Hand-over after the customer visit: rocker arm for a 1.6 litre overhead-cam engine

The customer builds 25,000 engines a year with eight arms each, so 200,000 arms. Their present arms need valve clearance set by hand, wear the valve tips and waste power at the cam.

The engine is fixed. With the valve upright and its tip on top, measured from the rocker shaft's axis:
- Shaft: 18 mm steel. Oil at 2 to 3.4 bar leaves a cross hole that faces the valve.
- Valve axis: 37.5 mm to the left. Closed tip 3.4 mm below, varying by 0.75 mm either way over build and wear. The tip is flat, 5 mm across.
- Cam axis: 7.2 mm to the right, 37.0 mm below. Base circle 30 mm, lift 5 mm.
- Room: 14 mm along the shaft on one side of the valve's plane, 11 mm on the other. The cover is 35 mm above the shaft's axis.

What they want:
- At least 7 mm of valve lift, and 700 N at the valve at full lift without yielding.
- No clearance setting, at build or in service.
- No more than 0.2 mm of lift lost in one valve opening at 800 rpm idle (open for 120 degrees of cam rotation).
- Mean pressure on the valve tip below 50 MPa.
- Drag at the cam surface below 20 N at full lift.
- No more than 110 g per arm.
- Oil from -30 to 130 °C.
- Each arm arrives as one unit. The fitter slides it onto the shaft, and nothing may drop off in handling.

The price only works if an arm costs us 6 euros or less to make.

We are a small-engine-parts shop. Two limits to remember: our drills reach ten diameters deep, and we can't grind a bore under 3 mm.

The designer's answer:

**From cam lift to lever**

A 5 mm cam lift must give at least 7 mm at the valve, so the lever ratio must be 1.4 or more. With the valve 37.5 mm from the shaft, the cam end can be at most 26.8 mm long. I take 24.3 mm, a ratio of 1.54. The arm then swings about 12 degrees and lifts the valve 2 × 37.5 × sin 6° = 7.8 mm. At full lift the cam pushes with 700 × 37.5 / 24.3 = 1,080 N.

A sliding pad there would drag at about 0.1 × 1,080 = 108 N, far over the 20 N allowed, so the cam end needs a roller. A roller on a plain pin still drags roughly 0.08 × 1,080 × 3.9 / 9.25 = 36 N. Needles bring that down to a few newtons.

The roller is 18.5 mm across. Resting on the base circle, it puts the cam's push 12 degrees off square to the roller arm, and almost square at full lift, where the force is greatest. It stands about 1 mm proud of the fork's nose.

**Taking up clearance without a fitter**

A screw and locknut is cheaper, but it has to be set and can't follow wear. I put a hydraulic adjuster in the long end, fed from the shaft. A plunger stands against the arm, and a cup slides out over it towards the valve with oil trapped between them. The travel is 2 mm, 1 mm either side of the nominal tip height.

The plunger is 8 mm across, so 700 N puts 700 / 50.3 = 13.9 MPa (139 bar) in the chamber. Sinking speed goes with the inverse cube of diameter, so a 6 mm plunger would sink 2.4 times as fast. With a 0.008 mm gap on diameter, 7.3 mm of guided length and hot oil of 5 mPa·s, the leak is π × 8 × 0.004³ × 13.9 / (12 × 5×10⁻⁹ × 7.3) = 51 mm³/s, or 1 mm/s. Cup and plunger are each ground within ±0.002 mm. Unsorted, the gap would run from 0.004 to 0.012 mm, so I gauge them into two classes and pair them for 0.006 to 0.010 mm. That is cheaper than grinding tighter.

The check valve follows from our grinder. Its port is 3 mm, so the ball is 3.5 mm, on a ground 45 degree cone. The ball spring gives about 0.23 N over 8.2 mm², so the ball opens at 0.3 bar, well under the 2 bar supply. The plunger spring gives 7 N fully out and 12 N fully in.

**The valve's tip**

A fixed ball end of 10 mm radius would press on the flat tip at about 2,600 MPa. Instead the cup ends in a ball head of 2.5 mm radius, carrying a swivelling foot with a flat face. The adjuster lies parallel to the valve at mid-swing, so the foot leans only 6 degrees each way. It slides up to 0.7 mm off the valve's axis, and its 6.4 mm flat still just covers all 5 mm. The head bears in a 2.56 mm radius socket at about 540 MPa, which hardened steel carries.

**A light body with oil inside**

The body takes about 20 cm³. In iron that is over 140 g before any steel part goes in. In aluminium A380 it is 54 g. At 200,000 a year, pressure die casting suits it, parted on the arm's middle plane, with slides for the adjuster socket and the roller slot. Draft is 1.5 degrees outside and 5 degrees in the beam's pockets, and the hub's faces and the fork's cheeks carry 0.5 mm of stock.

The long arm is an I-beam with 13 mm wide flanges on a 4 mm web. Beside the hub the bending moment is 700 × 23.7 = 16,600 N·mm. Over flanges about 24 mm apart that is 690 N each, or 16 MPa in the thinner one.

The shaft carries about 1,700 N, which is 1,700 / (18 × 21) = 4.5 MPa on the oiled bore. I run the aluminium straight on the shaft and save a bush, for the cost aim.

One drilling feeds the adjuster. It starts on a slanting flat at the barrel's closed end, crosses the inner end of the socket and breaks into the shaft bore. It is 44 mm deep. A 3 mm drill would have to reach nearly 15 diameters, so I use 4.5 mm, inside a 7 mm rib. Its mouth in the bore stays over the shaft's oil hole through the whole swing. A barbed steel plug shuts the outer end, with a 0.4 mm bleed for air.

The drilling also cuts into the socket's floor, just where the plunger presses. A slotted spring-steel disc, 1 mm thick, bridges the opening and lets oil into the hollow plunger.

**Roller bearing in a soft fork**

Fifteen bought needles, 2 × 6.8 mm, run between pin and roller, both of 100Cr6 and ground. Two case-hardened washers of 0.8 mm keep needle ends and roller off the aluminium and leave 0.2 mm of end play. The pin is hard between the cheeks and soft at its ends, which are staked into countersinks. The staking matters because the press fit, 0.006 to 0.016 mm, can vanish in hot oil.

**Keeping it in one piece**

Three small retainers do this. A wire ring holds the plunger in the cup, so the adjuster can be filled and its leak timed on its own. A second wire ring springs out behind a shoulder in the socket and keeps the adjuster in the arm. A moulded PA6 sleeve snaps onto the cup's nose and holds the foot. None of them carries valve load.

Cup, plunger and foot are cold formed from 16MnCr5, case hardened and ground. The ball's cage is drawn from 0.3 mm sheet. The check ball is bought.

**Order of assembly**

1. Press the plug into the washed body.
2. Slide washer, greased roller and washer into the fork. Drop the needles in through the pin hole, press the pin through behind a tapered mandrel and stake it.
3. Put ball and ball spring on the plunger and press the cage in.
4. Put plunger spring and plunger into the cup and fit the plunger ring. Fill with oil and time the leak.
5. Add foot, sleeve and retaining ring.
6. Lay the disc in the socket and push the adjuster in until it locks.

**Check against the brief**

- Valve lift, 7 mm: met, 7.8 mm. I estimate 1 mm between cam and fork at the closest, to be tested with the real cam.
- 700 N without yielding: to be tested. The worked sections are low: 16 MPa in the beam, and 13.9 × 4.2 / 1.285 = 45 MPa in the cup's chamber wall. I rate the cup alone at 550 bar, which puts about 180 MPa in that wall. The slotted fork, which takes the cam's 1,080 N, is still to be worked out.
- No setting, ±0.75 mm: met, ±1 mm.
- Lift lost, 0.2 mm: to be tested. An opening lasts 0.05 s at idle, so 0.05 mm is lost at the middle gap and 0.1 mm at the widest. A plunger lying hard against one side leaks up to 2.5 times as much: 0.25 mm at the widest gap, over the limit, if the full 700 N lasted all through. The loss under the valve's real force must be worked out, and the classes narrowed if it stays above 0.2 mm. The ball seat must be round within 0.001 mm, which we can't measure on every plunger, so the leak test of each adjuster has to prove it.
- Tip pressure, 50 MPa: met, 700 / 19.6 = 36 MPa.
- Cam drag, 20 N: to be tested; a few newtons expected.
- Mass, 110 g: met, about 86 g (54 g of aluminium and 32 g of steel).
- Room: met, 12.5 and 9.5 mm along the shaft, where 14 and 11 mm are free, and 31 mm above the shaft's axis, under the cover at 35 mm.
- Oil at -30 to 130 °C: missed by the sleeve. Plain PA6 lasts to about 100 °C; a heat-stabilised PA66 is needed before release. Hot, with the least overlap, I estimate the sleeve holds about 1 N against 0.4 N of its own inertia. At -30 °C the aluminium bore closes on the steel shaft by about 18 × 50 × 10⁻⁵ = 0.009 mm, so I have to ask the customer for the shaft's tolerance and set the bore's fit by it.
- One unit, nothing drops off: every piece is captive. The pull-off forces are to be tested.
- 6 euros: not costed; pieces, tooling and assembly have yet to be priced. The bushless cast body, the single oil drilling, the paired fits and the bought needles and ball serve it.

design.py (build123d, millimetres) builds the pieces and their assembly, and ends with product, the parts list, where each made piece names the folder of its shop programs. Its other words: bodies: what moves as one, the first standing still; joins: how the copies of a body hold; joints: a tree, each at 0 in the pose drawn; holds_by: the pair that keeps a setting, or hand, or load; flexible: thin and springy; stops: copies that meet at the end of a range; rocks: how it rocks; springs: their two ends; order: each copy with the way it comes from, and how far; show: about six seconds of the product at work; stands: false if it is held, hung or bolted down; mounted: what a wall, door or bench holds; set: formed after fitting; part_of: the larger machine; in_place: wound, tied or threaded where it sits; yearly: how many are made in a year; spec: the ratings, loads, sizes and flows of such a product; tolerances: datums, sizes and fits that matter, by piece.

FILE: design.py
"""Roller rocker arm with a hydraulic lash adjuster and a swivel foot."""
from functools import cache
from math import cos, radians, sin, sqrt, tan

from build123d import *


# Casting. Origin: the shaft's axis, on the parting plane. The adjuster points to -Y.
DRAFT, POCKET_DRAFT, STOCK, MOUTH_STOCK = 1.5, 5, 0.5, 0.7
SMALL_R, ROOT_R, EDGE_R, BLEND_R, HUB_BLEND_R = 0.5, 0.8, 1.2, 2, 2.5
HUB_D, HUB_UP, HUB_DOWN, RELIEF_X = 27.6, 12.5, 9.5, -9.8
VALVE_ARM, BOSS_D, BOSS_L = 37.5, 18.4, 26.6
FLANGE_W, BACK_R, POCKET_R = 13, 18, 1.6
BEAM_BACK = [(15, 7.5), (6.5, 18.8), (-37, 24.8)]
BEAM_FRONT = [(-37, 0.3), (-20.5, -3.6), (-6, -11.3)]
POCKET_BACK = [(-2.5, 16.7), (-33.5, 20.8)]
POCKET_FRONT = [(-33.5, 3.8), (-20, 0.8), (-7, -5.5)]
WEB, WEB_W = [(-36, 2), (-20, -1), (-6, -7), (0, 18), (-36, 23)], 4
RIB_D, RIB_FROM, RIB_L = 7, 10, 30
PAD_D, PAD_W, PAD_SEAT_D, BACK_PAD, FRONT_PAD = 4.8, 14, 5.4, (-29, 21.8), (-28.1, 2.2)
FORK_PAD, FORK_PAD_W = (25, -7.3), 15
CAM_ARM, CAM_ANGLE, NOSE_R, NOSE_ARC = 24.3, -34, 8.2, (-135, 150)
CROWN_ARC, CROWN_L, CHIN_ARC, CHIN_L = (26, 23), 19, (15, 25), 9
SLIDE_DRAFT, CORE_STOCK = 2.2, 0.25
SLOT_CORE = [(4.6, -24), (70, -24), (70, 22), (-3.5, 22), (14.7, 3.8)]

# Machined seats
SHAFT_D, SHAFT_CHAMFER = 18, 0.5  # H7, for the engine's rocker shaft
FORK_W, SLOT_W, FORK_ROOT, FORK_ANGLE = 17, 8.6, 12, -20
PIN_D, PIN_SINK, SPOT_D, BREAK = 7.8, 0.4, 19, 0.3
SOCKET_D, MOUTH_D, MOUTH_ANGLE = 11, 12.2, 30  # the mouth's cone closes the retaining ring
SOCKET_L, GUIDE_L, RESERVOIR_D = 19, 11.5, 11.8
OIL_ANGLE, OIL_Y, OIL_FLAT = 147, 19.5, 7.5
OIL_D, OIL_L = 4.5, 44  # wide, so that one drill reaches the shaft bore from the flat
PLUG_HOLE, PLUG_SEAT, PLUG_TIGHT = 5, 3, 0.08
PLUG_D, PLUG_L, BARBS, BARB_LAND, BARB_RAMP = 4.8, 2.5, (0.2, 1.4), 0.4, 0.5
BLEED_D, BLEED_L, BLEED_MOUTH = 0.4, 1, 1.5

# Roller
ROLLER_D, ROLLER_W, STAKE_D, STAKE_W, STAKE_DEPTH = 18.5, 6.8, 6.4, 0.5, 0.5
NEEDLES, NEEDLE_D, NEEDLE_L, ROLLER_PLAY, PIN_TIGHT, CROWN = 15, 2, 6.8, 0.02, 0.016, 0.01
WASHER_ID, WASHER_D, WASHER_T = 8, 14, 0.8

# Adjuster, fully out. Z runs into the socket from its mouth.
SHOULDER_Z, SMALL_BREAK = -0.5, 0.2
TRAVEL, LEAK, SLIP = 2, 0.008, 0.03
CUP_TOP, STEP_Z, FLOOR_Z, WELL_D, UNDERCUT_D, UNDERCUT_W = 15.5, 4.5, 0.5, 6.6, 8.4, 1.1
NOSE_D, NOSE_Z, NECK_D, NECK_W, HEAD_R, HEAD_Z = 8.8, -3.2, 8.3, 1.1, 2.5, -4.3
RING_WIRE, RING_D, RING_Z, RING_ARC, GROOVE_D, GROOVE_W = 0.6, 10.85, 12.1, 320, 9.7, 0.8
KEEPER_WIRE, KEEPER_D, KEEPER_Z, KEEPER_GROOVE_W = 0.5, 8.1, 14.4, 0.6  # the plunger's ring
DISC_D, DISC_T, DISC_SLOT = 10.8, 1, 2
PLUNGER_D, PLUNGER_NECK, PLUNGER_ID, PORT_D, PORT_L, RECESS_D, RECESS_L = 8, 6.9, 5, 3, 1.6, 6.4, 0.8
BALL_D, BALL_LIFT, SEAT_R, SEAT_ANGLE = 3.5, 0.3, 1.7, 22.5  # the seat's angle is taken from its axis
CAGE_T, CAGE_TIGHT, CAGE_ID, CAGE_WELL, CAGE_BEND = 0.3, 0.1, 3.8, 2.3, 0.45
CAGE_STEP, CAGE_DEPTH, CAGE_LEGS, WINDOW_W, WINDOW_ROOT_D = 2.15, 3.6, 4, 1.2, 3.5
PLUNGER_SPRING = dict(wire=0.6, outer=6, active_coils=3.5, free_length=9.5)
BALL_SPRING = dict(wire=0.15, outer=1.7, active_coils=4, free_length=2.2)

# Foot and its sleeve
FOOT_D, FOOT_Z = 6.8, -8.4
FOOT_R, FOOT_RIM, FOOT_SOCKET_R = 4.3, 0.2, 2.56
SLEEVE_D, SLEEVE_Z, SLEEVE_R, LIP_D = 10.2, -6.7, 1, 7.8
SLIT_W, SLIT_END, SLIT_L, SLIT_ANGLE = 1.6, 0.7, 3.2, -120
SLITS, SLEEVE_PLAY, CATCH_ARC = 2, 0.04, 20

POSE_ANGLE = 5
SWING, SWIVEL, VALVE_FORCE = 12, 11, 700  # degrees of the arm and of the foot, newtons at full lift
CAM_LEAD = 12  # valve shut, the engine's cam lies so many degrees outboard of square to the roller arm, and clears the fork's chin

PIN_AT = Vector(CAM_ARM, 0).rotate(Axis.Z, CAM_ANGLE)
FORK = Plane.XY.rotated((0, 0, FORK_ANGLE))
SOCKET = Plane((-VALVE_ARM, 0, 0), x_dir=(1, 0, 0), z_dir=(0, 1, 0))
OIL_WAY = Vector(1, 0).rotate(Axis.Z, OIL_ANGLE)
OIL = Plane(Vector(-VALVE_ARM, OIL_Y) + OIL_WAY * OIL_FLAT, x_dir=(0, 0, 1), z_dir=OIL_WAY)
RACE_D = PIN_D + PIN_TIGHT
ROLLER_ID = RACE_D + 2 * NEEDLE_D + ROLLER_PLAY
NEEDLE_RING = PolarLocations((RACE_D + ROLLER_ID) / 4, NEEDLES).locations
CUP_D = SOCKET_D - SLIP
MOUTH_L = (MOUTH_D - SOCKET_D) / 2 / tan(radians(MOUTH_ANGLE))
RESERVOIR_Z = GUIDE_L + (RESERVOIR_D - SOCKET_D) / 2
TIP_Z = HEAD_Z - HEAD_R
PLUNGER_Z, PLUNGER_TOP = STEP_Z + TRAVEL, SOCKET_L - DISC_T
CAGE_Z, CAGE_D = PLUNGER_Z + RECESS_L, RECESS_D + CAGE_TIGHT
SEAT_APEX, THROAT_Z = (CAGE_Z + (SEAT_R - r) / tan(radians(SEAT_ANGLE)) for r in (0, PORT_D / 2))
BALL_Z = SEAT_APEX - BALL_D / 2 / sin(radians(SEAT_ANGLE))
SEAL_R, SEAL_Z = BALL_D / 2 * cos(radians(SEAT_ANGLE)), BALL_Z + BALL_D / 2 * sin(radians(SEAT_ANGLE))  # the line that the ball seals on
GROOVE_Z = RING_Z + RING_WIRE / 2 - GROOVE_W
KEEPER_GROOVE_D, KEEPER_GROOVE_Z = KEEPER_D + KEEPER_WIRE, KEEPER_Z + KEEPER_WIRE / 2 - KEEPER_GROOVE_W
LAND_Z = KEEPER_Z + (KEEPER_D - PLUNGER_D) / 2 - KEEPER_WIRE / sqrt(2)  # where the plunger's 45 degree shoulder starts
NECK_Z = LAND_Z + (PLUNGER_D - PLUNGER_NECK) / 2
BALL_SPRING_Z = CAGE_Z - CAGE_DEPTH
BALL_SPRING_TOP = BALL_Z - sqrt((BALL_D / 2) ** 2 - (BALL_SPRING["outer"] / 2 - BALL_SPRING["wire"]) ** 2)
BALL_SPRING["fitted_length"] = round(BALL_SPRING_TOP - BALL_SPRING_Z, 2)
PLUNGER_SPRING["fitted_length"] = round(CAGE_Z - CAGE_T - FLOOR_Z, 2)
UP = (Align.CENTER, Align.CENTER, Align.MIN)


def lean(height, angle=DRAFT):
    return height * tan(radians(angle))


def turned(profile):
    """A solid of revolution about Z from (radius, z) corners."""
    with BuildPart() as solid:
        with BuildSketch(Plane.XZ):
            Polygon(*profile, align=None)
        revolve(axis=Axis.Z)
    return solid.part


def sunk_hole(d, bottom, top, sink):
    """A through hole with both mouths countersunk."""
    r = d / 2
    return turned([(0, bottom), (r + sink, bottom), (r, bottom + sink), (r, top - sink), (r + sink, top), (0, top)])


def make_flanges():
    """Upper half of the long arm's two flanges, round the window that the web fills."""
    with BuildPart() as flanges:
        with BuildSketch() as outline:
            with BuildLine():
                Polyline(BEAM_FRONT[-1], *BEAM_BACK, BEAM_FRONT[0])
                ThreePointArc(*BEAM_FRONT)
            make_face()
            fillet(outline.vertices().sort_by_distance(BEAM_BACK[1])[0], BACK_R)
        extrude(amount=FLANGE_W / 2, taper=DRAFT)
        with BuildSketch(Plane.XY.offset(-FLANGE_W / 2)) as window:
            with BuildLine():
                Polyline(POCKET_FRONT[-1], *POCKET_BACK, POCKET_FRONT[0])
                ThreePointArc(*POCKET_FRONT)
            make_face()
            # the front flange is in tension: it widens under its pad, and so runs into the barrel without a notch
            SlotCenterPoint((-VALVE_ARM, FRONT_PAD[1]), FRONT_PAD, PAD_SEAT_D, mode=Mode.SUBTRACT)
            fillet(window.vertices().filter_by(lambda v: abs(v.X - FRONT_PAD[0]) > SMALL_R), POCKET_R)
        mirror(extrude(amount=FLANGE_W / 2, taper=POCKET_DRAFT, mode=Mode.PRIVATE), Plane.XY, mode=Mode.SUBTRACT)
        fillet(flanges.faces().sort_by(Axis.Z)[-1].edges(), EDGE_R)
    return flanges.part


def make_fork():
    """Upper half of the short arm, solid, with stock on its cheek."""
    with BuildPart() as fork:
        with BuildSketch() as outline:
            with BuildLine():
                nose = CenterArc(PIN_AT, NOSE_R, *NOSE_ARC)
                crown = JernArc(nose @ 1, nose % 1, *CROWN_ARC)
                chin = JernArc(nose @ 0, -(nose % 0), *CHIN_ARC)
                Polyline(crown @ 1, crown @ 1 + crown % 1 * CROWN_L, (0, 0), chin @ 1 + chin % 1 * CHIN_L, chin @ 1)
            make_face()
            fillet(outline.vertices().sort_by(Axis.Y)[-1], BLEND_R)
        extrude(amount=FORK_W / 2 + STOCK, taper=DRAFT)
        fillet(fork.faces().sort_by(Axis.Z)[-1].edges(), ROOT_R)
    return fork.part


def make_boss():
    """Upper half of the adjuster's barrel, with the flat that the oil drill starts on."""
    with BuildPart() as boss:
        with BuildSketch():
            with Locations((-VALVE_ARM, BOSS_L)):
                Rectangle(2 * BOSS_D, BOSS_L + MOUTH_STOCK, align=(Align.CENTER, Align.MAX))
            split(bisect_by=OIL, keep=Keep.BOTTOM)
        extrude(amount=BOSS_D / 2 + STOCK, taper=DRAFT)
        with Locations(SOCKET):
            Cylinder(BOSS_D / 2, 3 * BOSS_L, mode=Mode.INTERSECT)
        fillet(boss.edges().filter_by(lambda e: e.center().Y > OIL_Y and e.center().Z > 1), ROOT_R)
    return boss.part


def make_slot_core():
    """The slide that cores the roller slot and runs on behind the hub, where the metal would be too thick."""
    far = SLOT_CORE[1][0]
    thin = SLOT_W / 2 - CORE_STOCK - lean(PIN_AT.X + NOSE_R, SLIDE_DRAFT)
    taper = lean(far, SLIDE_DRAFT)
    with BuildPart() as core:
        with BuildSketch() as plan:
            Polygon(*SLOT_CORE, align=None)
            fillet(plan.vertices().sort_by_distance(SLOT_CORE[-1])[0], NOSE_R)
        extrude(amount=SLOT_W * 2, both=True)
        with BuildSketch(Plane.XZ):
            Polygon((-far, taper - thin), (far, -thin - taper), (far, thin + taper), (-far, thin - taper), align=None)
        extrude(amount=far, both=True, mode=Mode.INTERSECT)
        fillet(core.edges().filter_by(lambda e: e.center().X < CAM_ARM and abs(e.center().Z) > 1), ROOT_R)
    return core.part


@cache
def make_casting():
    """The arm with its machining stock, before the cores are taken out. Its underside is"""
    hub_r, top = HUB_D / 2, HUB_UP + STOCK
    with BuildPart() as casting:
        Cone(hub_r, hub_r - lean(top), top, align=UP, rotation=(0, 0, FORK_ANGLE))
        add(make_fork())
        fillet(casting.edges(Select.NEW).filter_by(lambda e: e.center().Z > 1), BLEND_R)
        add(make_flanges())
        fillet(casting.edges(Select.NEW).filter_by(lambda e: e.center().Z > 1 and e.center().Y < 0), HUB_BLEND_R)
        fillet(casting.edges().sort_by_distance((HUB_D / 6, hub_r, FLANGE_W / 2))[0], SMALL_R)
        add(make_boss())
        fillet(casting.edges(Select.NEW).filter_by(lambda e: e.center().Z > 1), BLEND_R)
        with BuildSketch():
            Polygon(*WEB, align=None)
        extrude(amount=WEB_W / 2)
        fillet(casting.faces().filter_by(Plane.XY).sort_by(Axis.Z)[1].edges(), ROOT_R)
        # ejector pads
        for places, width in (([BACK_PAD, FRONT_PAD], PAD_W), ([FORK_PAD], FORK_PAD_W)):
            with BuildSketch(), Locations(places):
                Circle(PAD_D / 2)
            extrude(amount=width / 2, taper=DRAFT)
        mirror(about=Plane.XY)
        # rib round the oil drilling
        with BuildSketch(OIL.offset(-RIB_FROM)):
            Circle(RIB_D / 2)
        extrude(amount=-RIB_L)
        fillet(casting.edges(Select.NEW), SMALL_R)
        # the hub is shorter below, and relieved at 45 degrees above
        split(bisect_by=Plane.XY.offset(-HUB_DOWN - STOCK))
        with Locations(Plane((RELIEF_X, 0, HUB_UP), z_dir=(-1, 0, 1))):
            Box(hub_r, hub_r * 2, hub_r / 2, align=UP, mode=Mode.SUBTRACT)
    return casting.part


def make_body():
    socket_r = SOCKET_D / 2
    with BuildPart() as body:
        add(make_casting())
        add(make_slot_core(), mode=Mode.SUBTRACT)
        # hub faces and shaft bore
        split(bisect_by=Plane.XY.offset(HUB_UP), keep=Keep.BOTTOM)
        split(bisect_by=Plane.XY.offset(-HUB_DOWN))
        add(sunk_hole(SHAFT_D, -HUB_DOWN, HUB_UP, SHAFT_CHAMFER), mode=Mode.SUBTRACT)
        # cheeks, roller slot and pin hole
        with BuildSketch(Plane.XZ.rotated((0, 0, FORK_ANGLE))), Locations((FORK_ROOT + CAM_ARM / 2, 0)):
            with Locations((0, FORK_W), (0, -FORK_W)):
                RectangleRounded(CAM_ARM, FORK_W, SMALL_R)
            Rectangle(CAM_ARM, SLOT_W)  # the side cutter leaves the slot's corners square
        extrude(amount=CAM_ARM, both=True, mode=Mode.SUBTRACT)
        with Locations(PIN_AT):
            add(sunk_hole(PIN_D, -FORK_W / 2, FORK_W / 2, PIN_SINK), mode=Mode.SUBTRACT)
        # adjuster socket: spot face, lead-in, guide, a 45 degree shoulder that lets the ring go at a pull, oil reservoir
        with Locations(SOCKET):
            add(turned([(0, -SOCKET_L), (SPOT_D / 2, -SOCKET_L), (SPOT_D / 2, 0), (MOUTH_D / 2, 0), (socket_r, MOUTH_L), (socket_r, GUIDE_L),
                        (RESERVOIR_D / 2, RESERVOIR_Z), (RESERVOIR_D / 2, SOCKET_L), (0, SOCKET_L)]), mode=Mode.SUBTRACT)
        # oil drilling and plug seat
        with Locations(OIL):
            CounterBoreHole(OIL_D / 2, PLUG_HOLE / 2, PLUG_SEAT, OIL_L)
    return body.part


def make_roller():
    """The tread is crowned, so that a skew to the cam loads no edge."""
    r, inner, end, b = ROLLER_D / 2 - CROWN, ROLLER_ID / 2, ROLLER_W / 2, SMALL_BREAK
    with BuildPart() as roller:
        with BuildSketch(Plane.XZ):
            with BuildLine():
                tread = ThreePointArc((r, BREAK - end), (ROLLER_D / 2, 0), (r, end - BREAK))
                Polyline(tread @ 1, (r - BREAK, end), (inner + b, end), (inner, end - b),
                         (inner, b - end), (inner + b, -end), (r - BREAK, -end), tread @ 0)
            make_face()
        revolve(axis=Axis.Z)
    return roller.part


def make_roller_pin():
    """As staked: a ring punch, upright inside and sloped outside, has driven the rim of each end out into its countersink."""
    r, end, ring = RACE_D / 2, FORK_W / 2, STAKE_D / 2
    with BuildPart() as pin:
        add(turned([(0, 0), (r, 0), (r, end - PIN_SINK), (PIN_D / 2 + PIN_SINK, end), (ring + STAKE_W, end),
                    (ring, end - STAKE_DEPTH), (ring, end), (0, end)]))
        mirror(about=Plane.XY)
    return pin.part


def make_needle():
    with BuildPart() as needle:
        Cylinder(NEEDLE_D / 2, NEEDLE_L)
        chamfer(needle.edges().filter_by(GeomType.CIRCLE), SMALL_BREAK)
    return needle.part


def make_side_washer():
    """Hardened: the needles' ends and the roller's sides run on it."""
    with BuildPart() as washer:
        Cylinder(WASHER_D / 2, WASHER_T)
        Hole(WASHER_ID / 2)
    return washer.part


def make_check_ball():
    with BuildPart() as ball:
        Sphere(BALL_D / 2)
    return ball.part


def plug_outline():
    """(radius, z) along the oil plug from its outer end: each barb has a square back and a ramp that leads in."""
    root, crest = PLUG_D / 2, (PLUG_HOLE + PLUG_TIGHT) / 2
    barb = [(root, 0), (crest, 0), (crest, BARB_LAND), (root, BARB_LAND + BARB_RAMP)]
    return [(root, 0), *((r, -start - z) for start in BARBS for r, z in barb), (root, -PLUG_L)]


def make_oil_plug():
    """Pressed down to the shoulder of its seat, it shuts the oil drilling; its fine hole lets the air out of the socket."""
    with BuildPart() as plug:
        add(turned([(0, 0), *plug_outline(), (0, -PLUG_L)]))
        CounterBoreHole(BLEED_D / 2, BLEED_MOUTH / 2, PLUG_L - BLEED_L, PLUG_L)
    return plug.part


def make_cup():
    """The adjuster's body: ball head, neck for the sleeve, a ring groove outside and one inside, and the pressure chamber."""
    r, nose, bore, b = CUP_D / 2, NOSE_D / 2, PLUNGER_D / 2, SMALL_BREAK
    with BuildPart() as cup:
        with BuildSketch(Plane.XZ) as section:
            with BuildLine():
                head = RadiusArc((0, TIP_Z), (HEAD_R, HEAD_Z), -HEAD_R)
                Polyline(head @ 1, (HEAD_R, NOSE_Z), (nose - BREAK, NOSE_Z), (nose, NOSE_Z + 2 * BREAK), (nose, SHOULDER_Z),
                         (r - b, SHOULDER_Z), (r, SHOULDER_Z + b), (r, CUP_TOP - BREAK), (r - BREAK, CUP_TOP),
                         (bore + b, CUP_TOP), (bore, CUP_TOP - b), (bore, STEP_Z), (WELL_D / 2, STEP_Z),
                         (WELL_D / 2, FLOOR_Z), (0, FLOOR_Z), head @ 0)
            make_face()
            fillet([section.vertices().sort_by_distance(p)[0] for p in ((HEAD_R, NOSE_Z), (WELL_D / 2, FLOOR_Z))], BREAK)
            for d, z, width, side in ((NECK_D, SHOULDER_Z - NECK_W, NECK_W, Align.MIN), (GROOVE_D, GROOVE_Z, GROOVE_W, Align.MIN),
                                      (UNDERCUT_D, STEP_Z, UNDERCUT_W, Align.MAX), (KEEPER_GROOVE_D, KEEPER_GROOVE_Z, KEEPER_GROOVE_W, Align.MAX)):
                with Locations((d / 2, z)):
                    Rectangle(1, width, align=(side, Align.MIN), mode=Mode.SUBTRACT)
        revolve(axis=Axis.Z)
    return cup.part


def make_plunger():
    """Hollow, with a port, a 45 degree ball seat, a recess for the cage, and a neck that its ring passes over."""
    # seat and port are ground after hardening: the port is as wide as the grinder needs, and the ball is sized to it
    r, neck, inner, port, recess, b = (PLUNGER_D - LEAK) / 2, PLUNGER_NECK / 2, PLUNGER_ID / 2, PORT_D / 2, RECESS_D / 2, SMALL_BREAK
    floor = CAGE_Z + PORT_L
    with BuildPart() as plunger:
        add(turned([(SEAT_R, CAGE_Z), (recess, CAGE_Z), (recess, PLUNGER_Z + BREAK), (recess + b / 2, PLUNGER_Z), (r - b, PLUNGER_Z),
                    (r, PLUNGER_Z + BREAK), (r, LAND_Z), (neck, NECK_Z), (neck, PLUNGER_TOP - b), (neck - b, PLUNGER_TOP),
                    (inner, PLUNGER_TOP), (inner, floor), (port, floor), (port, THROAT_Z)]))
        fillet(plunger.faces().filter_by(Plane.XY).sort_by(Axis.Z)[-2].outer_wire().edges(), ROOT_R)
    return plunger.part


def cage_sheet(rim_d):
    """The drawn form, flange on z = 0: the well holds the ball spring, the step above it stops the ball."""
    t = CAGE_T / 2
    well, wall = CAGE_WELL / 2 + t, CAGE_ID / 2 + t
    with BuildPart() as sheet:
        with BuildSketch(Plane.XZ):
            with BuildLine():
                FilletPolyline((0, -CAGE_DEPTH - t), (well, -CAGE_DEPTH - t), (well, -CAGE_STEP), (wall, wall - well - CAGE_STEP),
                               (wall, -t), (rim_d / 2, -t), radius=CAGE_BEND)
            trace(line_width=CAGE_T)
        revolve(axis=Axis.Z)
    return sheet.part


def cage_windows():
    """The oil windows in plan: they are notched along the axis, from the rim in to the step."""
    with BuildSketch() as windows, PolarLocations(CAGE_D / 2, CAGE_LEGS):
        SlotOverall(CAGE_D - WINDOW_ROOT_D, WINDOW_W)
    return windows.sketch


def make_ball_cage():
    """Oil windows part flange and wall into legs, which give as it is pressed into the plunger and grip the recess."""
    with BuildPart() as cage:
        add(cage_sheet(CAGE_D))
        extrude(cage_windows(), amount=CAGE_DEPTH, both=True, mode=Mode.SUBTRACT)
    return cage.part


def make_spring(sizes):
    # the room that the coils take as fitted
    with BuildPart() as spring:
        Cylinder(sizes["outer"] / 2, sizes["fitted_length"], align=UP)
        Hole(sizes["outer"] / 2 - sizes["wire"])
    return spring.part


def wire_ring(d, wire):
    with BuildPart() as ring:
        with BuildSketch(Plane.XZ), Locations((d / 2, 0)):
            Circle(wire / 2)
        revolve(axis=Axis.Z, revolution_arc=RING_ARC)
    return ring.part


def make_retaining_ring():
    """Keeps the adjuster from dropping out of the arm; the socket's cones close it into its groove, going in and coming out."""
    return wire_ring(RING_D, RING_WIRE)


def make_plunger_ring():
    """Keeps the plunger in the cup against its spring, so that the adjuster is filled, tested and fitted as a closed unit."""
    return wire_ring(KEEPER_D, KEEPER_WIRE)


def make_backing_disc():
    """Lies on the socket's flat floor; the slot lets oil from the reservoir under the plunger's rim."""
    with BuildPart() as disc:
        with BuildSketch():
            Circle(DISC_D / 2)
            SlotCenterPoint((DISC_D / 4, 0), (0, 0), DISC_SLOT, mode=Mode.SUBTRACT)
        extrude(amount=DISC_T)
    return disc.part

def make_foot():
    """Origin: the centre of its socket and of the spherical flange that the sleeve's lip holds."""
    with BuildPart() as foot:
        Sphere(FOOT_R)
        with Locations((0, 0, FOOT_Z - HEAD_Z)):
            Cylinder(FOOT_D / 2, HEAD_Z - FOOT_Z, align=UP)
        split(bisect_by=Plane.XY.offset(FOOT_Z - HEAD_Z))
        split(bisect_by=Plane.XY.offset(-FOOT_RIM), keep=Keep.BOTTOM)
        Sphere(FOOT_SOCKET_R, mode=Mode.SUBTRACT)  # a little wider than the head, which bears on its unbroken floor
        rims = foot.edges().filter_by(GeomType.CIRCLE).group_by(Axis.Z)
        fillet(rims[0] + rims[-1], SMALL_BREAK)
    return foot.part


def make_sleeve():
    """A short catch midway between the slits, each side, snaps into the cup's neck as the rim goes oval; the lip keeps the foot."""
    r, inner, bead, lip = SLEEVE_D / 2, (NOSE_D + SLEEVE_PLAY) / 2, (NECK_D + SLEEVE_PLAY) / 2, LIP_D / 2
    barb, foot_end = inner - bead, (r - lean(SHOULDER_Z - SLEEVE_Z, 1), SLEEVE_Z)
    with BuildPart() as sleeve:
        with BuildSketch(Plane.XZ) as section:
            with BuildLine():
                seat = RadiusArc((inner, HEAD_Z), (lip, HEAD_Z - sqrt(inner**2 - lip**2)), inner)
                Polyline(seat @ 1, (lip, SLEEVE_Z), foot_end, (r, SHOULDER_Z), (inner, SHOULDER_Z), seat @ 0)
            make_face()
            fillet(section.vertices().sort_by_distance(foot_end)[0], SLEEVE_R)
        revolve(axis=Axis.Z)
        for k in range(SLITS):
            with BuildSketch(Plane.YZ.rotated((0, 0, SLIT_ANGLE + k * 360 / SLITS))) as slit:
                Polygon((-SLIT_END / 2, SHOULDER_Z - SLIT_L), (SLIT_END / 2, SHOULDER_Z - SLIT_L),
                        (SLIT_W / 2, SHOULDER_Z), (-SLIT_W / 2, SHOULDER_Z), align=None)
                fillet(slit.vertices().group_by(Axis.Y)[0], BREAK)
            extrude(amount=SLEEVE_D, mode=Mode.SUBTRACT)
            with BuildSketch(Plane.XZ.rotated((0, 0, SLIT_ANGLE + (k + 0.5) * 360 / SLITS - CATCH_ARC / 2))):
                Polygon((inner, SHOULDER_Z), (bead, SHOULDER_Z - barb), (bead, SHOULDER_Z - NECK_W + barb),
                        (inner, SHOULDER_Z - NECK_W), align=None)
            revolve(axis=Axis.Z, revolution_arc=CATCH_ARC)
    return sleeve.part


POSE = Location((0, 0, HUB_DOWN), (0, 0, POSE_ANGLE))
AT_ROLLER, AT_SOCKET = POSE * Pos(PIN_AT), POSE * Location(SOCKET)

if __name__ == "__main__":
    needle, washer = make_needle(), make_side_washer()
    washer_z = (ROLLER_W + SLOT_W) / 4
    assembly = Compound(children=[
        POSE * make_body(),  # Body-1
        POSE * Location(OIL) * Pos(0, 0, PLUG_L - PLUG_SEAT) * make_oil_plug(),  # Oil plug-1
        AT_ROLLER * make_roller(),  # Roller-1
        AT_ROLLER * make_roller_pin(),  # Roller pin-1
        *[AT_ROLLER * place * needle for place in NEEDLE_RING],  # Needle
        *[AT_ROLLER * Pos(0, 0, z) * washer for z in (-washer_z, washer_z)],  # Side washer
        AT_SOCKET * Pos(0, 0, PLUNGER_TOP) * make_backing_disc(),  # Backing disc-1
        AT_SOCKET * make_plunger(),  # Plunger-1
        AT_SOCKET * Pos(0, 0, BALL_Z) * make_check_ball(),  # Check ball-1
        AT_SOCKET * Pos(0, 0, BALL_SPRING_Z) * make_spring(BALL_SPRING),  # Ball spring-1
        AT_SOCKET * Pos(0, 0, CAGE_Z) * make_ball_cage(),  # Ball cage-1
        AT_SOCKET * Pos(0, 0, FLOOR_Z) * make_spring(PLUNGER_SPRING),  # Plunger spring-1
        AT_SOCKET * make_cup(),  # Cup-1
        AT_SOCKET * Pos(0, 0, KEEPER_Z) * make_plunger_ring(),  # Plunger ring-1
        AT_SOCKET * Pos(0, 0, RING_Z) * make_retaining_ring(),  # Retaining ring-1
        AT_SOCKET * Pos(0, 0, HEAD_Z) * make_foot(),  # Foot-1
        AT_SOCKET * make_sleeve(),  # Sleeve-1
    ])


def on_socket(z):
    """A point on the adjuster's axis, in the product's frame."""
    return list((AT_SOCKET * Pos(0, 0, z)).position)


def posed(way):
    return list(Vector(way).rotate(Axis.Z, POSE_ANGLE))


INWARD, OUT, FORK_MOUTH, ABOVE = posed((0, 1)), posed((0, -1)), posed(FORK.x_dir), [0, 0, 1]

product = {
    "name": "Engine rocker arm with roller follower and hydraulic lash adjuster",
    "yearly": 200000,
    "part_of": "car engine",
    "stands": False,
    "pieces": {
        "Body": {"folder": "body", "material": "aluminium A380", "finish": "aluminium"},
        "Roller": {"folder": "roller", "material": "bearing steel 100Cr6", "finish": "steel"},
        "Roller pin": {"folder": "roller_pin", "material": "bearing steel 100Cr6", "finish": "steel", "set": True},
        "Cup": {"folder": "cup", "material": "case-hardening steel 16MnCr5", "finish": "steel"},
        "Plunger": {"folder": "plunger", "material": "case-hardening steel 16MnCr5", "finish": "steel"},
        "Foot": {"folder": "foot", "material": "case-hardening steel 16MnCr5", "finish": "steel"},
        "Oil plug": {"folder": "oil_plug", "material": "free-cutting steel 11SMnPb30", "finish": "steel"},
        "Ball cage": {"folder": "ball_cage", "material": "steel DC01", "finish": "steel"},
        "Backing disc": {"folder": "backing_disc", "material": "spring steel", "finish": "steel"},
        "Plunger spring": {"folder": "plunger_spring", "material": "spring steel", "finish": "steel"},
        "Ball spring": {"folder": "ball_spring", "material": "spring steel", "finish": "steel"},
        "Retaining ring": {"folder": "retaining_ring", "material": "spring steel", "finish": "steel", "flexible": True},
        "Plunger ring": {"folder": "plunger_ring", "material": "spring steel", "finish": "steel", "flexible": True},
        "Side washer": {"folder": "side_washer", "material": "steel DC01", "finish": "steel"},
        "Sleeve": {"folder": "sleeve", "material": "PA6", "finish": "#d4dc3c plastic", "flexible": True},
        "Needle": {"bought": "needle roller 2 x 6.8, DIN 5402", "material": "bearing steel 100Cr6", "finish": "steel"},
        "Check ball": {"bought": f"BALL {BALL_D}"},
    },
    "bodies": {
        "arm": ["Body-1"],
        "roller": ["Roller-1"],
        "cup": ["Cup-1", "Retaining ring-1", "Plunger ring-1", "Sleeve-1"],  # rings and sleeve are free to turn in their grooves
        "ball": ["Check ball-1"],
        "foot": ["Foot-1"],
    },
    "joins": [["Roller pin-1", "Body-1", "press"], ["Roller pin-1", "Body-1", "stake"], ["Oil plug-1", "Body-1", "press"],
              ["Ball cage-1", "Plunger-1", "press"], ["Plunger ring-1", "Cup-1", "snap"], ["Retaining ring-1", "Cup-1", "snap"],
              ["Sleeve-1", "Cup-1", "snap"]],
    "joints": [
        {"name": "roller", "type": "hinge", "on": "arm", "moves": "roller", "at": list(AT_ROLLER.position), "axis": ABOVE},
        {"name": "lash", "type": "slide", "on": "arm", "moves": "cup", "at": on_socket(0), "axis": INWARD, "range": [0, TRAVEL]},
        # the ball floats in its cage, and the oil lifts it
        {"name": "check valve", "type": "slide", "on": "arm", "moves": "ball", "at": on_socket(BALL_Z), "axis": OUT, "range": [0, BALL_LIFT]},
        {"name": "swivel", "type": "ball", "on": "cup", "moves": "foot", "at": on_socket(HEAD_Z), "axis": OUT,
         "range": [-SWIVEL, SWIVEL], "holds_by": "load"},
    ],
    "mounted": ["Body-1"],  # it rides on the engine's shaft between spacers, and is not bolted down
    "rocks": {"axis": ABOVE, "centre": list(POSE.position), "range": [0, SWING]},
    "stops": [
        {"joint": "lash", "at": 0, "between": ["Plunger ring-1", "Plunger-1"]},
        {"joint": "lash", "at": TRAVEL, "between": ["Cup-1", "Plunger-1"]},
        {"joint": "check valve", "at": 0, "between": ["Check ball-1", "Plunger-1"]},
        {"joint": "check valve", "at": BALL_LIFT, "between": ["Check ball-1", "Ball cage-1"]},
    ],
    "springs": [
        {"copy": "Plunger spring-1", "from": ["cup", on_socket(FLOOR_Z)], "to": ["arm", on_socket(CAGE_Z - CAGE_T)]},
        {"copy": "Ball spring-1", "from": ["arm", on_socket(BALL_SPRING_Z)], "to": ["ball", on_socket(BALL_SPRING_TOP)]},
    ],
    "order": [
        {"put": ["Body-1"]},
        {"put": ["Oil plug-1"], "from": posed(OIL_WAY), "travel": 10},
        # the bearing is built up in the fork, on the lower cheek: the nest's pilot centres the lower washer, its vee the roller
        *[{"put": [copy], "from": FORK_MOUTH, "travel": 25} for copy in ("Side washer-1", "Roller-1", "Side washer-2")],
        # each needle drops through the pin hole onto the pilot, and the loading spindle sweeps it out into the roller's greased bore
        *[{"put": [f"Needle-{k + 1}"], "path": [posed(-place.position), [0, 0, FORK_W]]} for k, place in enumerate(NEEDLE_RING)],
        {"put": ["Roller pin-1"], "from": ABOVE, "travel": 25},  # behind a tapered mandrel, which lines up washers and needles
        {"group": "valve", "steps": [
            {"put": ["Plunger-1"]},
            {"put": ["Check ball-1"], "from": OUT, "travel": 6},
            {"put": ["Ball spring-1"], "from": OUT, "travel": 6},
            {"put": ["Ball cage-1"], "from": OUT, "travel": 8}]},
        {"group": "adjuster", "steps": [  # a paired cup and plunger; once closed, it is filled with oil and its leak-down timed
            {"put": ["Cup-1"]},
            {"put": ["Plunger spring-1"], "from": INWARD, "travel": 20},
            {"put": ["@valve"], "from": INWARD, "travel": 20},
            {"put": ["Plunger ring-1"], "in_place": "opened"},  # pushed down a tapered sleeve round the plunger's neck, it opens into its groove
            {"put": ["Foot-1"], "from": OUT, "travel": 6},
            {"put": ["Sleeve-1"], "from": OUT, "travel": 12},  # conditioned in moist air, not dry as moulded
            {"put": ["Retaining ring-1"], "in_place": "opened"}]},
        {"put": ["Backing disc-1"], "from": OUT, "travel": 25},
        {"put": ["@adjuster"], "from": OUT, "travel": 25},
    ],
    "show": [
        {"move": {"lash": TRAVEL, "swivel.lean": -SWING / 2}, "seconds": 0.7},
        {"move": {"lash": TRAVEL / 2, "check valve": BALL_LIFT}, "seconds": 0.5},
        {"move": {"check valve": 0}, "seconds": 0.2},
        {"move": {"rock": SWING, "roller": 180, "swivel.lean": SWING / 2}, "seconds": 1},
        {"move": {"rock": 0, "roller": 360, "swivel.lean": -SWING / 2}, "seconds": 1},
        {"move": {"rock": SWING, "roller": 540, "swivel.lean": SWING / 2}, "seconds": 1},
        {"move": {"rock": 0, "roller": 720, "swivel.lean": -SWING / 2}, "seconds": 1},
        {"move": {"lash": 0, "swivel.lean": 0}, "seconds": 0.6},
    ],
    "tolerances": {
        "Body": {"features": [{"at": [0, 0, 0], "size": "H7", "ra": 0.8},  # the bore runs on the engine's shaft
                              *({"at": [PIN_AT.X, PIN_AT.Y, side * (FORK_W + SLOT_W) / 4], "size": [0, 0.006]} for side in (-1, 1))]},
        "Roller pin": {"features": [{"at": [round(RACE_D / 2, 3), 0, 0], "size": [-0.004, 0], "ra": 0.2}]},
        "Roller": {"features": [{"at": [ROLLER_ID / 2, 0, 0], "size": "H6", "ra": 0.2}]},
        "Sleeve": {"features": [{"at": [0, 0, SHOULDER_Z - NECK_W / 2], "d": round(NECK_D + SLEEVE_PLAY, 2), "size": [0, 0.12]}]},  # across the catches
        # cups and plungers are each gauged into two classes and paired like with like, for a leak gap of 0.006 to 0.010
        "Cup": {"features": [{"at": [PLUNGER_D / 2, 0, GUIDE_L], "size": [-0.002, 0.002], "ra": 0.2}]},
        "Plunger": {"general": "ISO 2768-mK, seat round 0.001, Ra 0.2",
                    "features": [{"at": [(PLUNGER_D - LEAK) / 2, 0, GUIDE_L], "size": [-0.002, 0.002], "ra": 0.2},
                                 {"at": [round(SEAL_R, 3), 0, round(SEAL_Z, 3)], "size": "JS9", "roundness": 0.001, "ra": 0.2}]}},  # the ball seat
    "spec": {
        "size": [78.9, None, None],
        "celsius": [-30, 130],
        "loads": [{"on": "Foot-1", "newtons": VALVE_FORCE, "way": INWARD, "at": on_socket(FOOT_Z)},
                  {"on": "Roller-1", "newtons": round(VALVE_FORCE * VALVE_ARM / CAM_ARM),
                   "way": posed(PIN_AT.normalized().rotate(Axis.Z, 90 + CAM_LEAD - SWING))},
                  {"in": "Cup-1", "bar": 550}],  # the adjuster's own rating; only the chamber under the plunger holds it
        # the ball shuts against backflow only, and some oil always leaves by the leak gap and the plug's bleed
        "flows": [{"of": "oil", "bar": 3.4, "in": list((POSE * Location(OIL) * Pos(0, 0, OIL_D - OIL_L)).position), "out": on_socket(FLOOR_Z + 1),
                   "open": {"check valve": BALL_LIFT}, "shut": {"check valve": 0}}],
    },
}
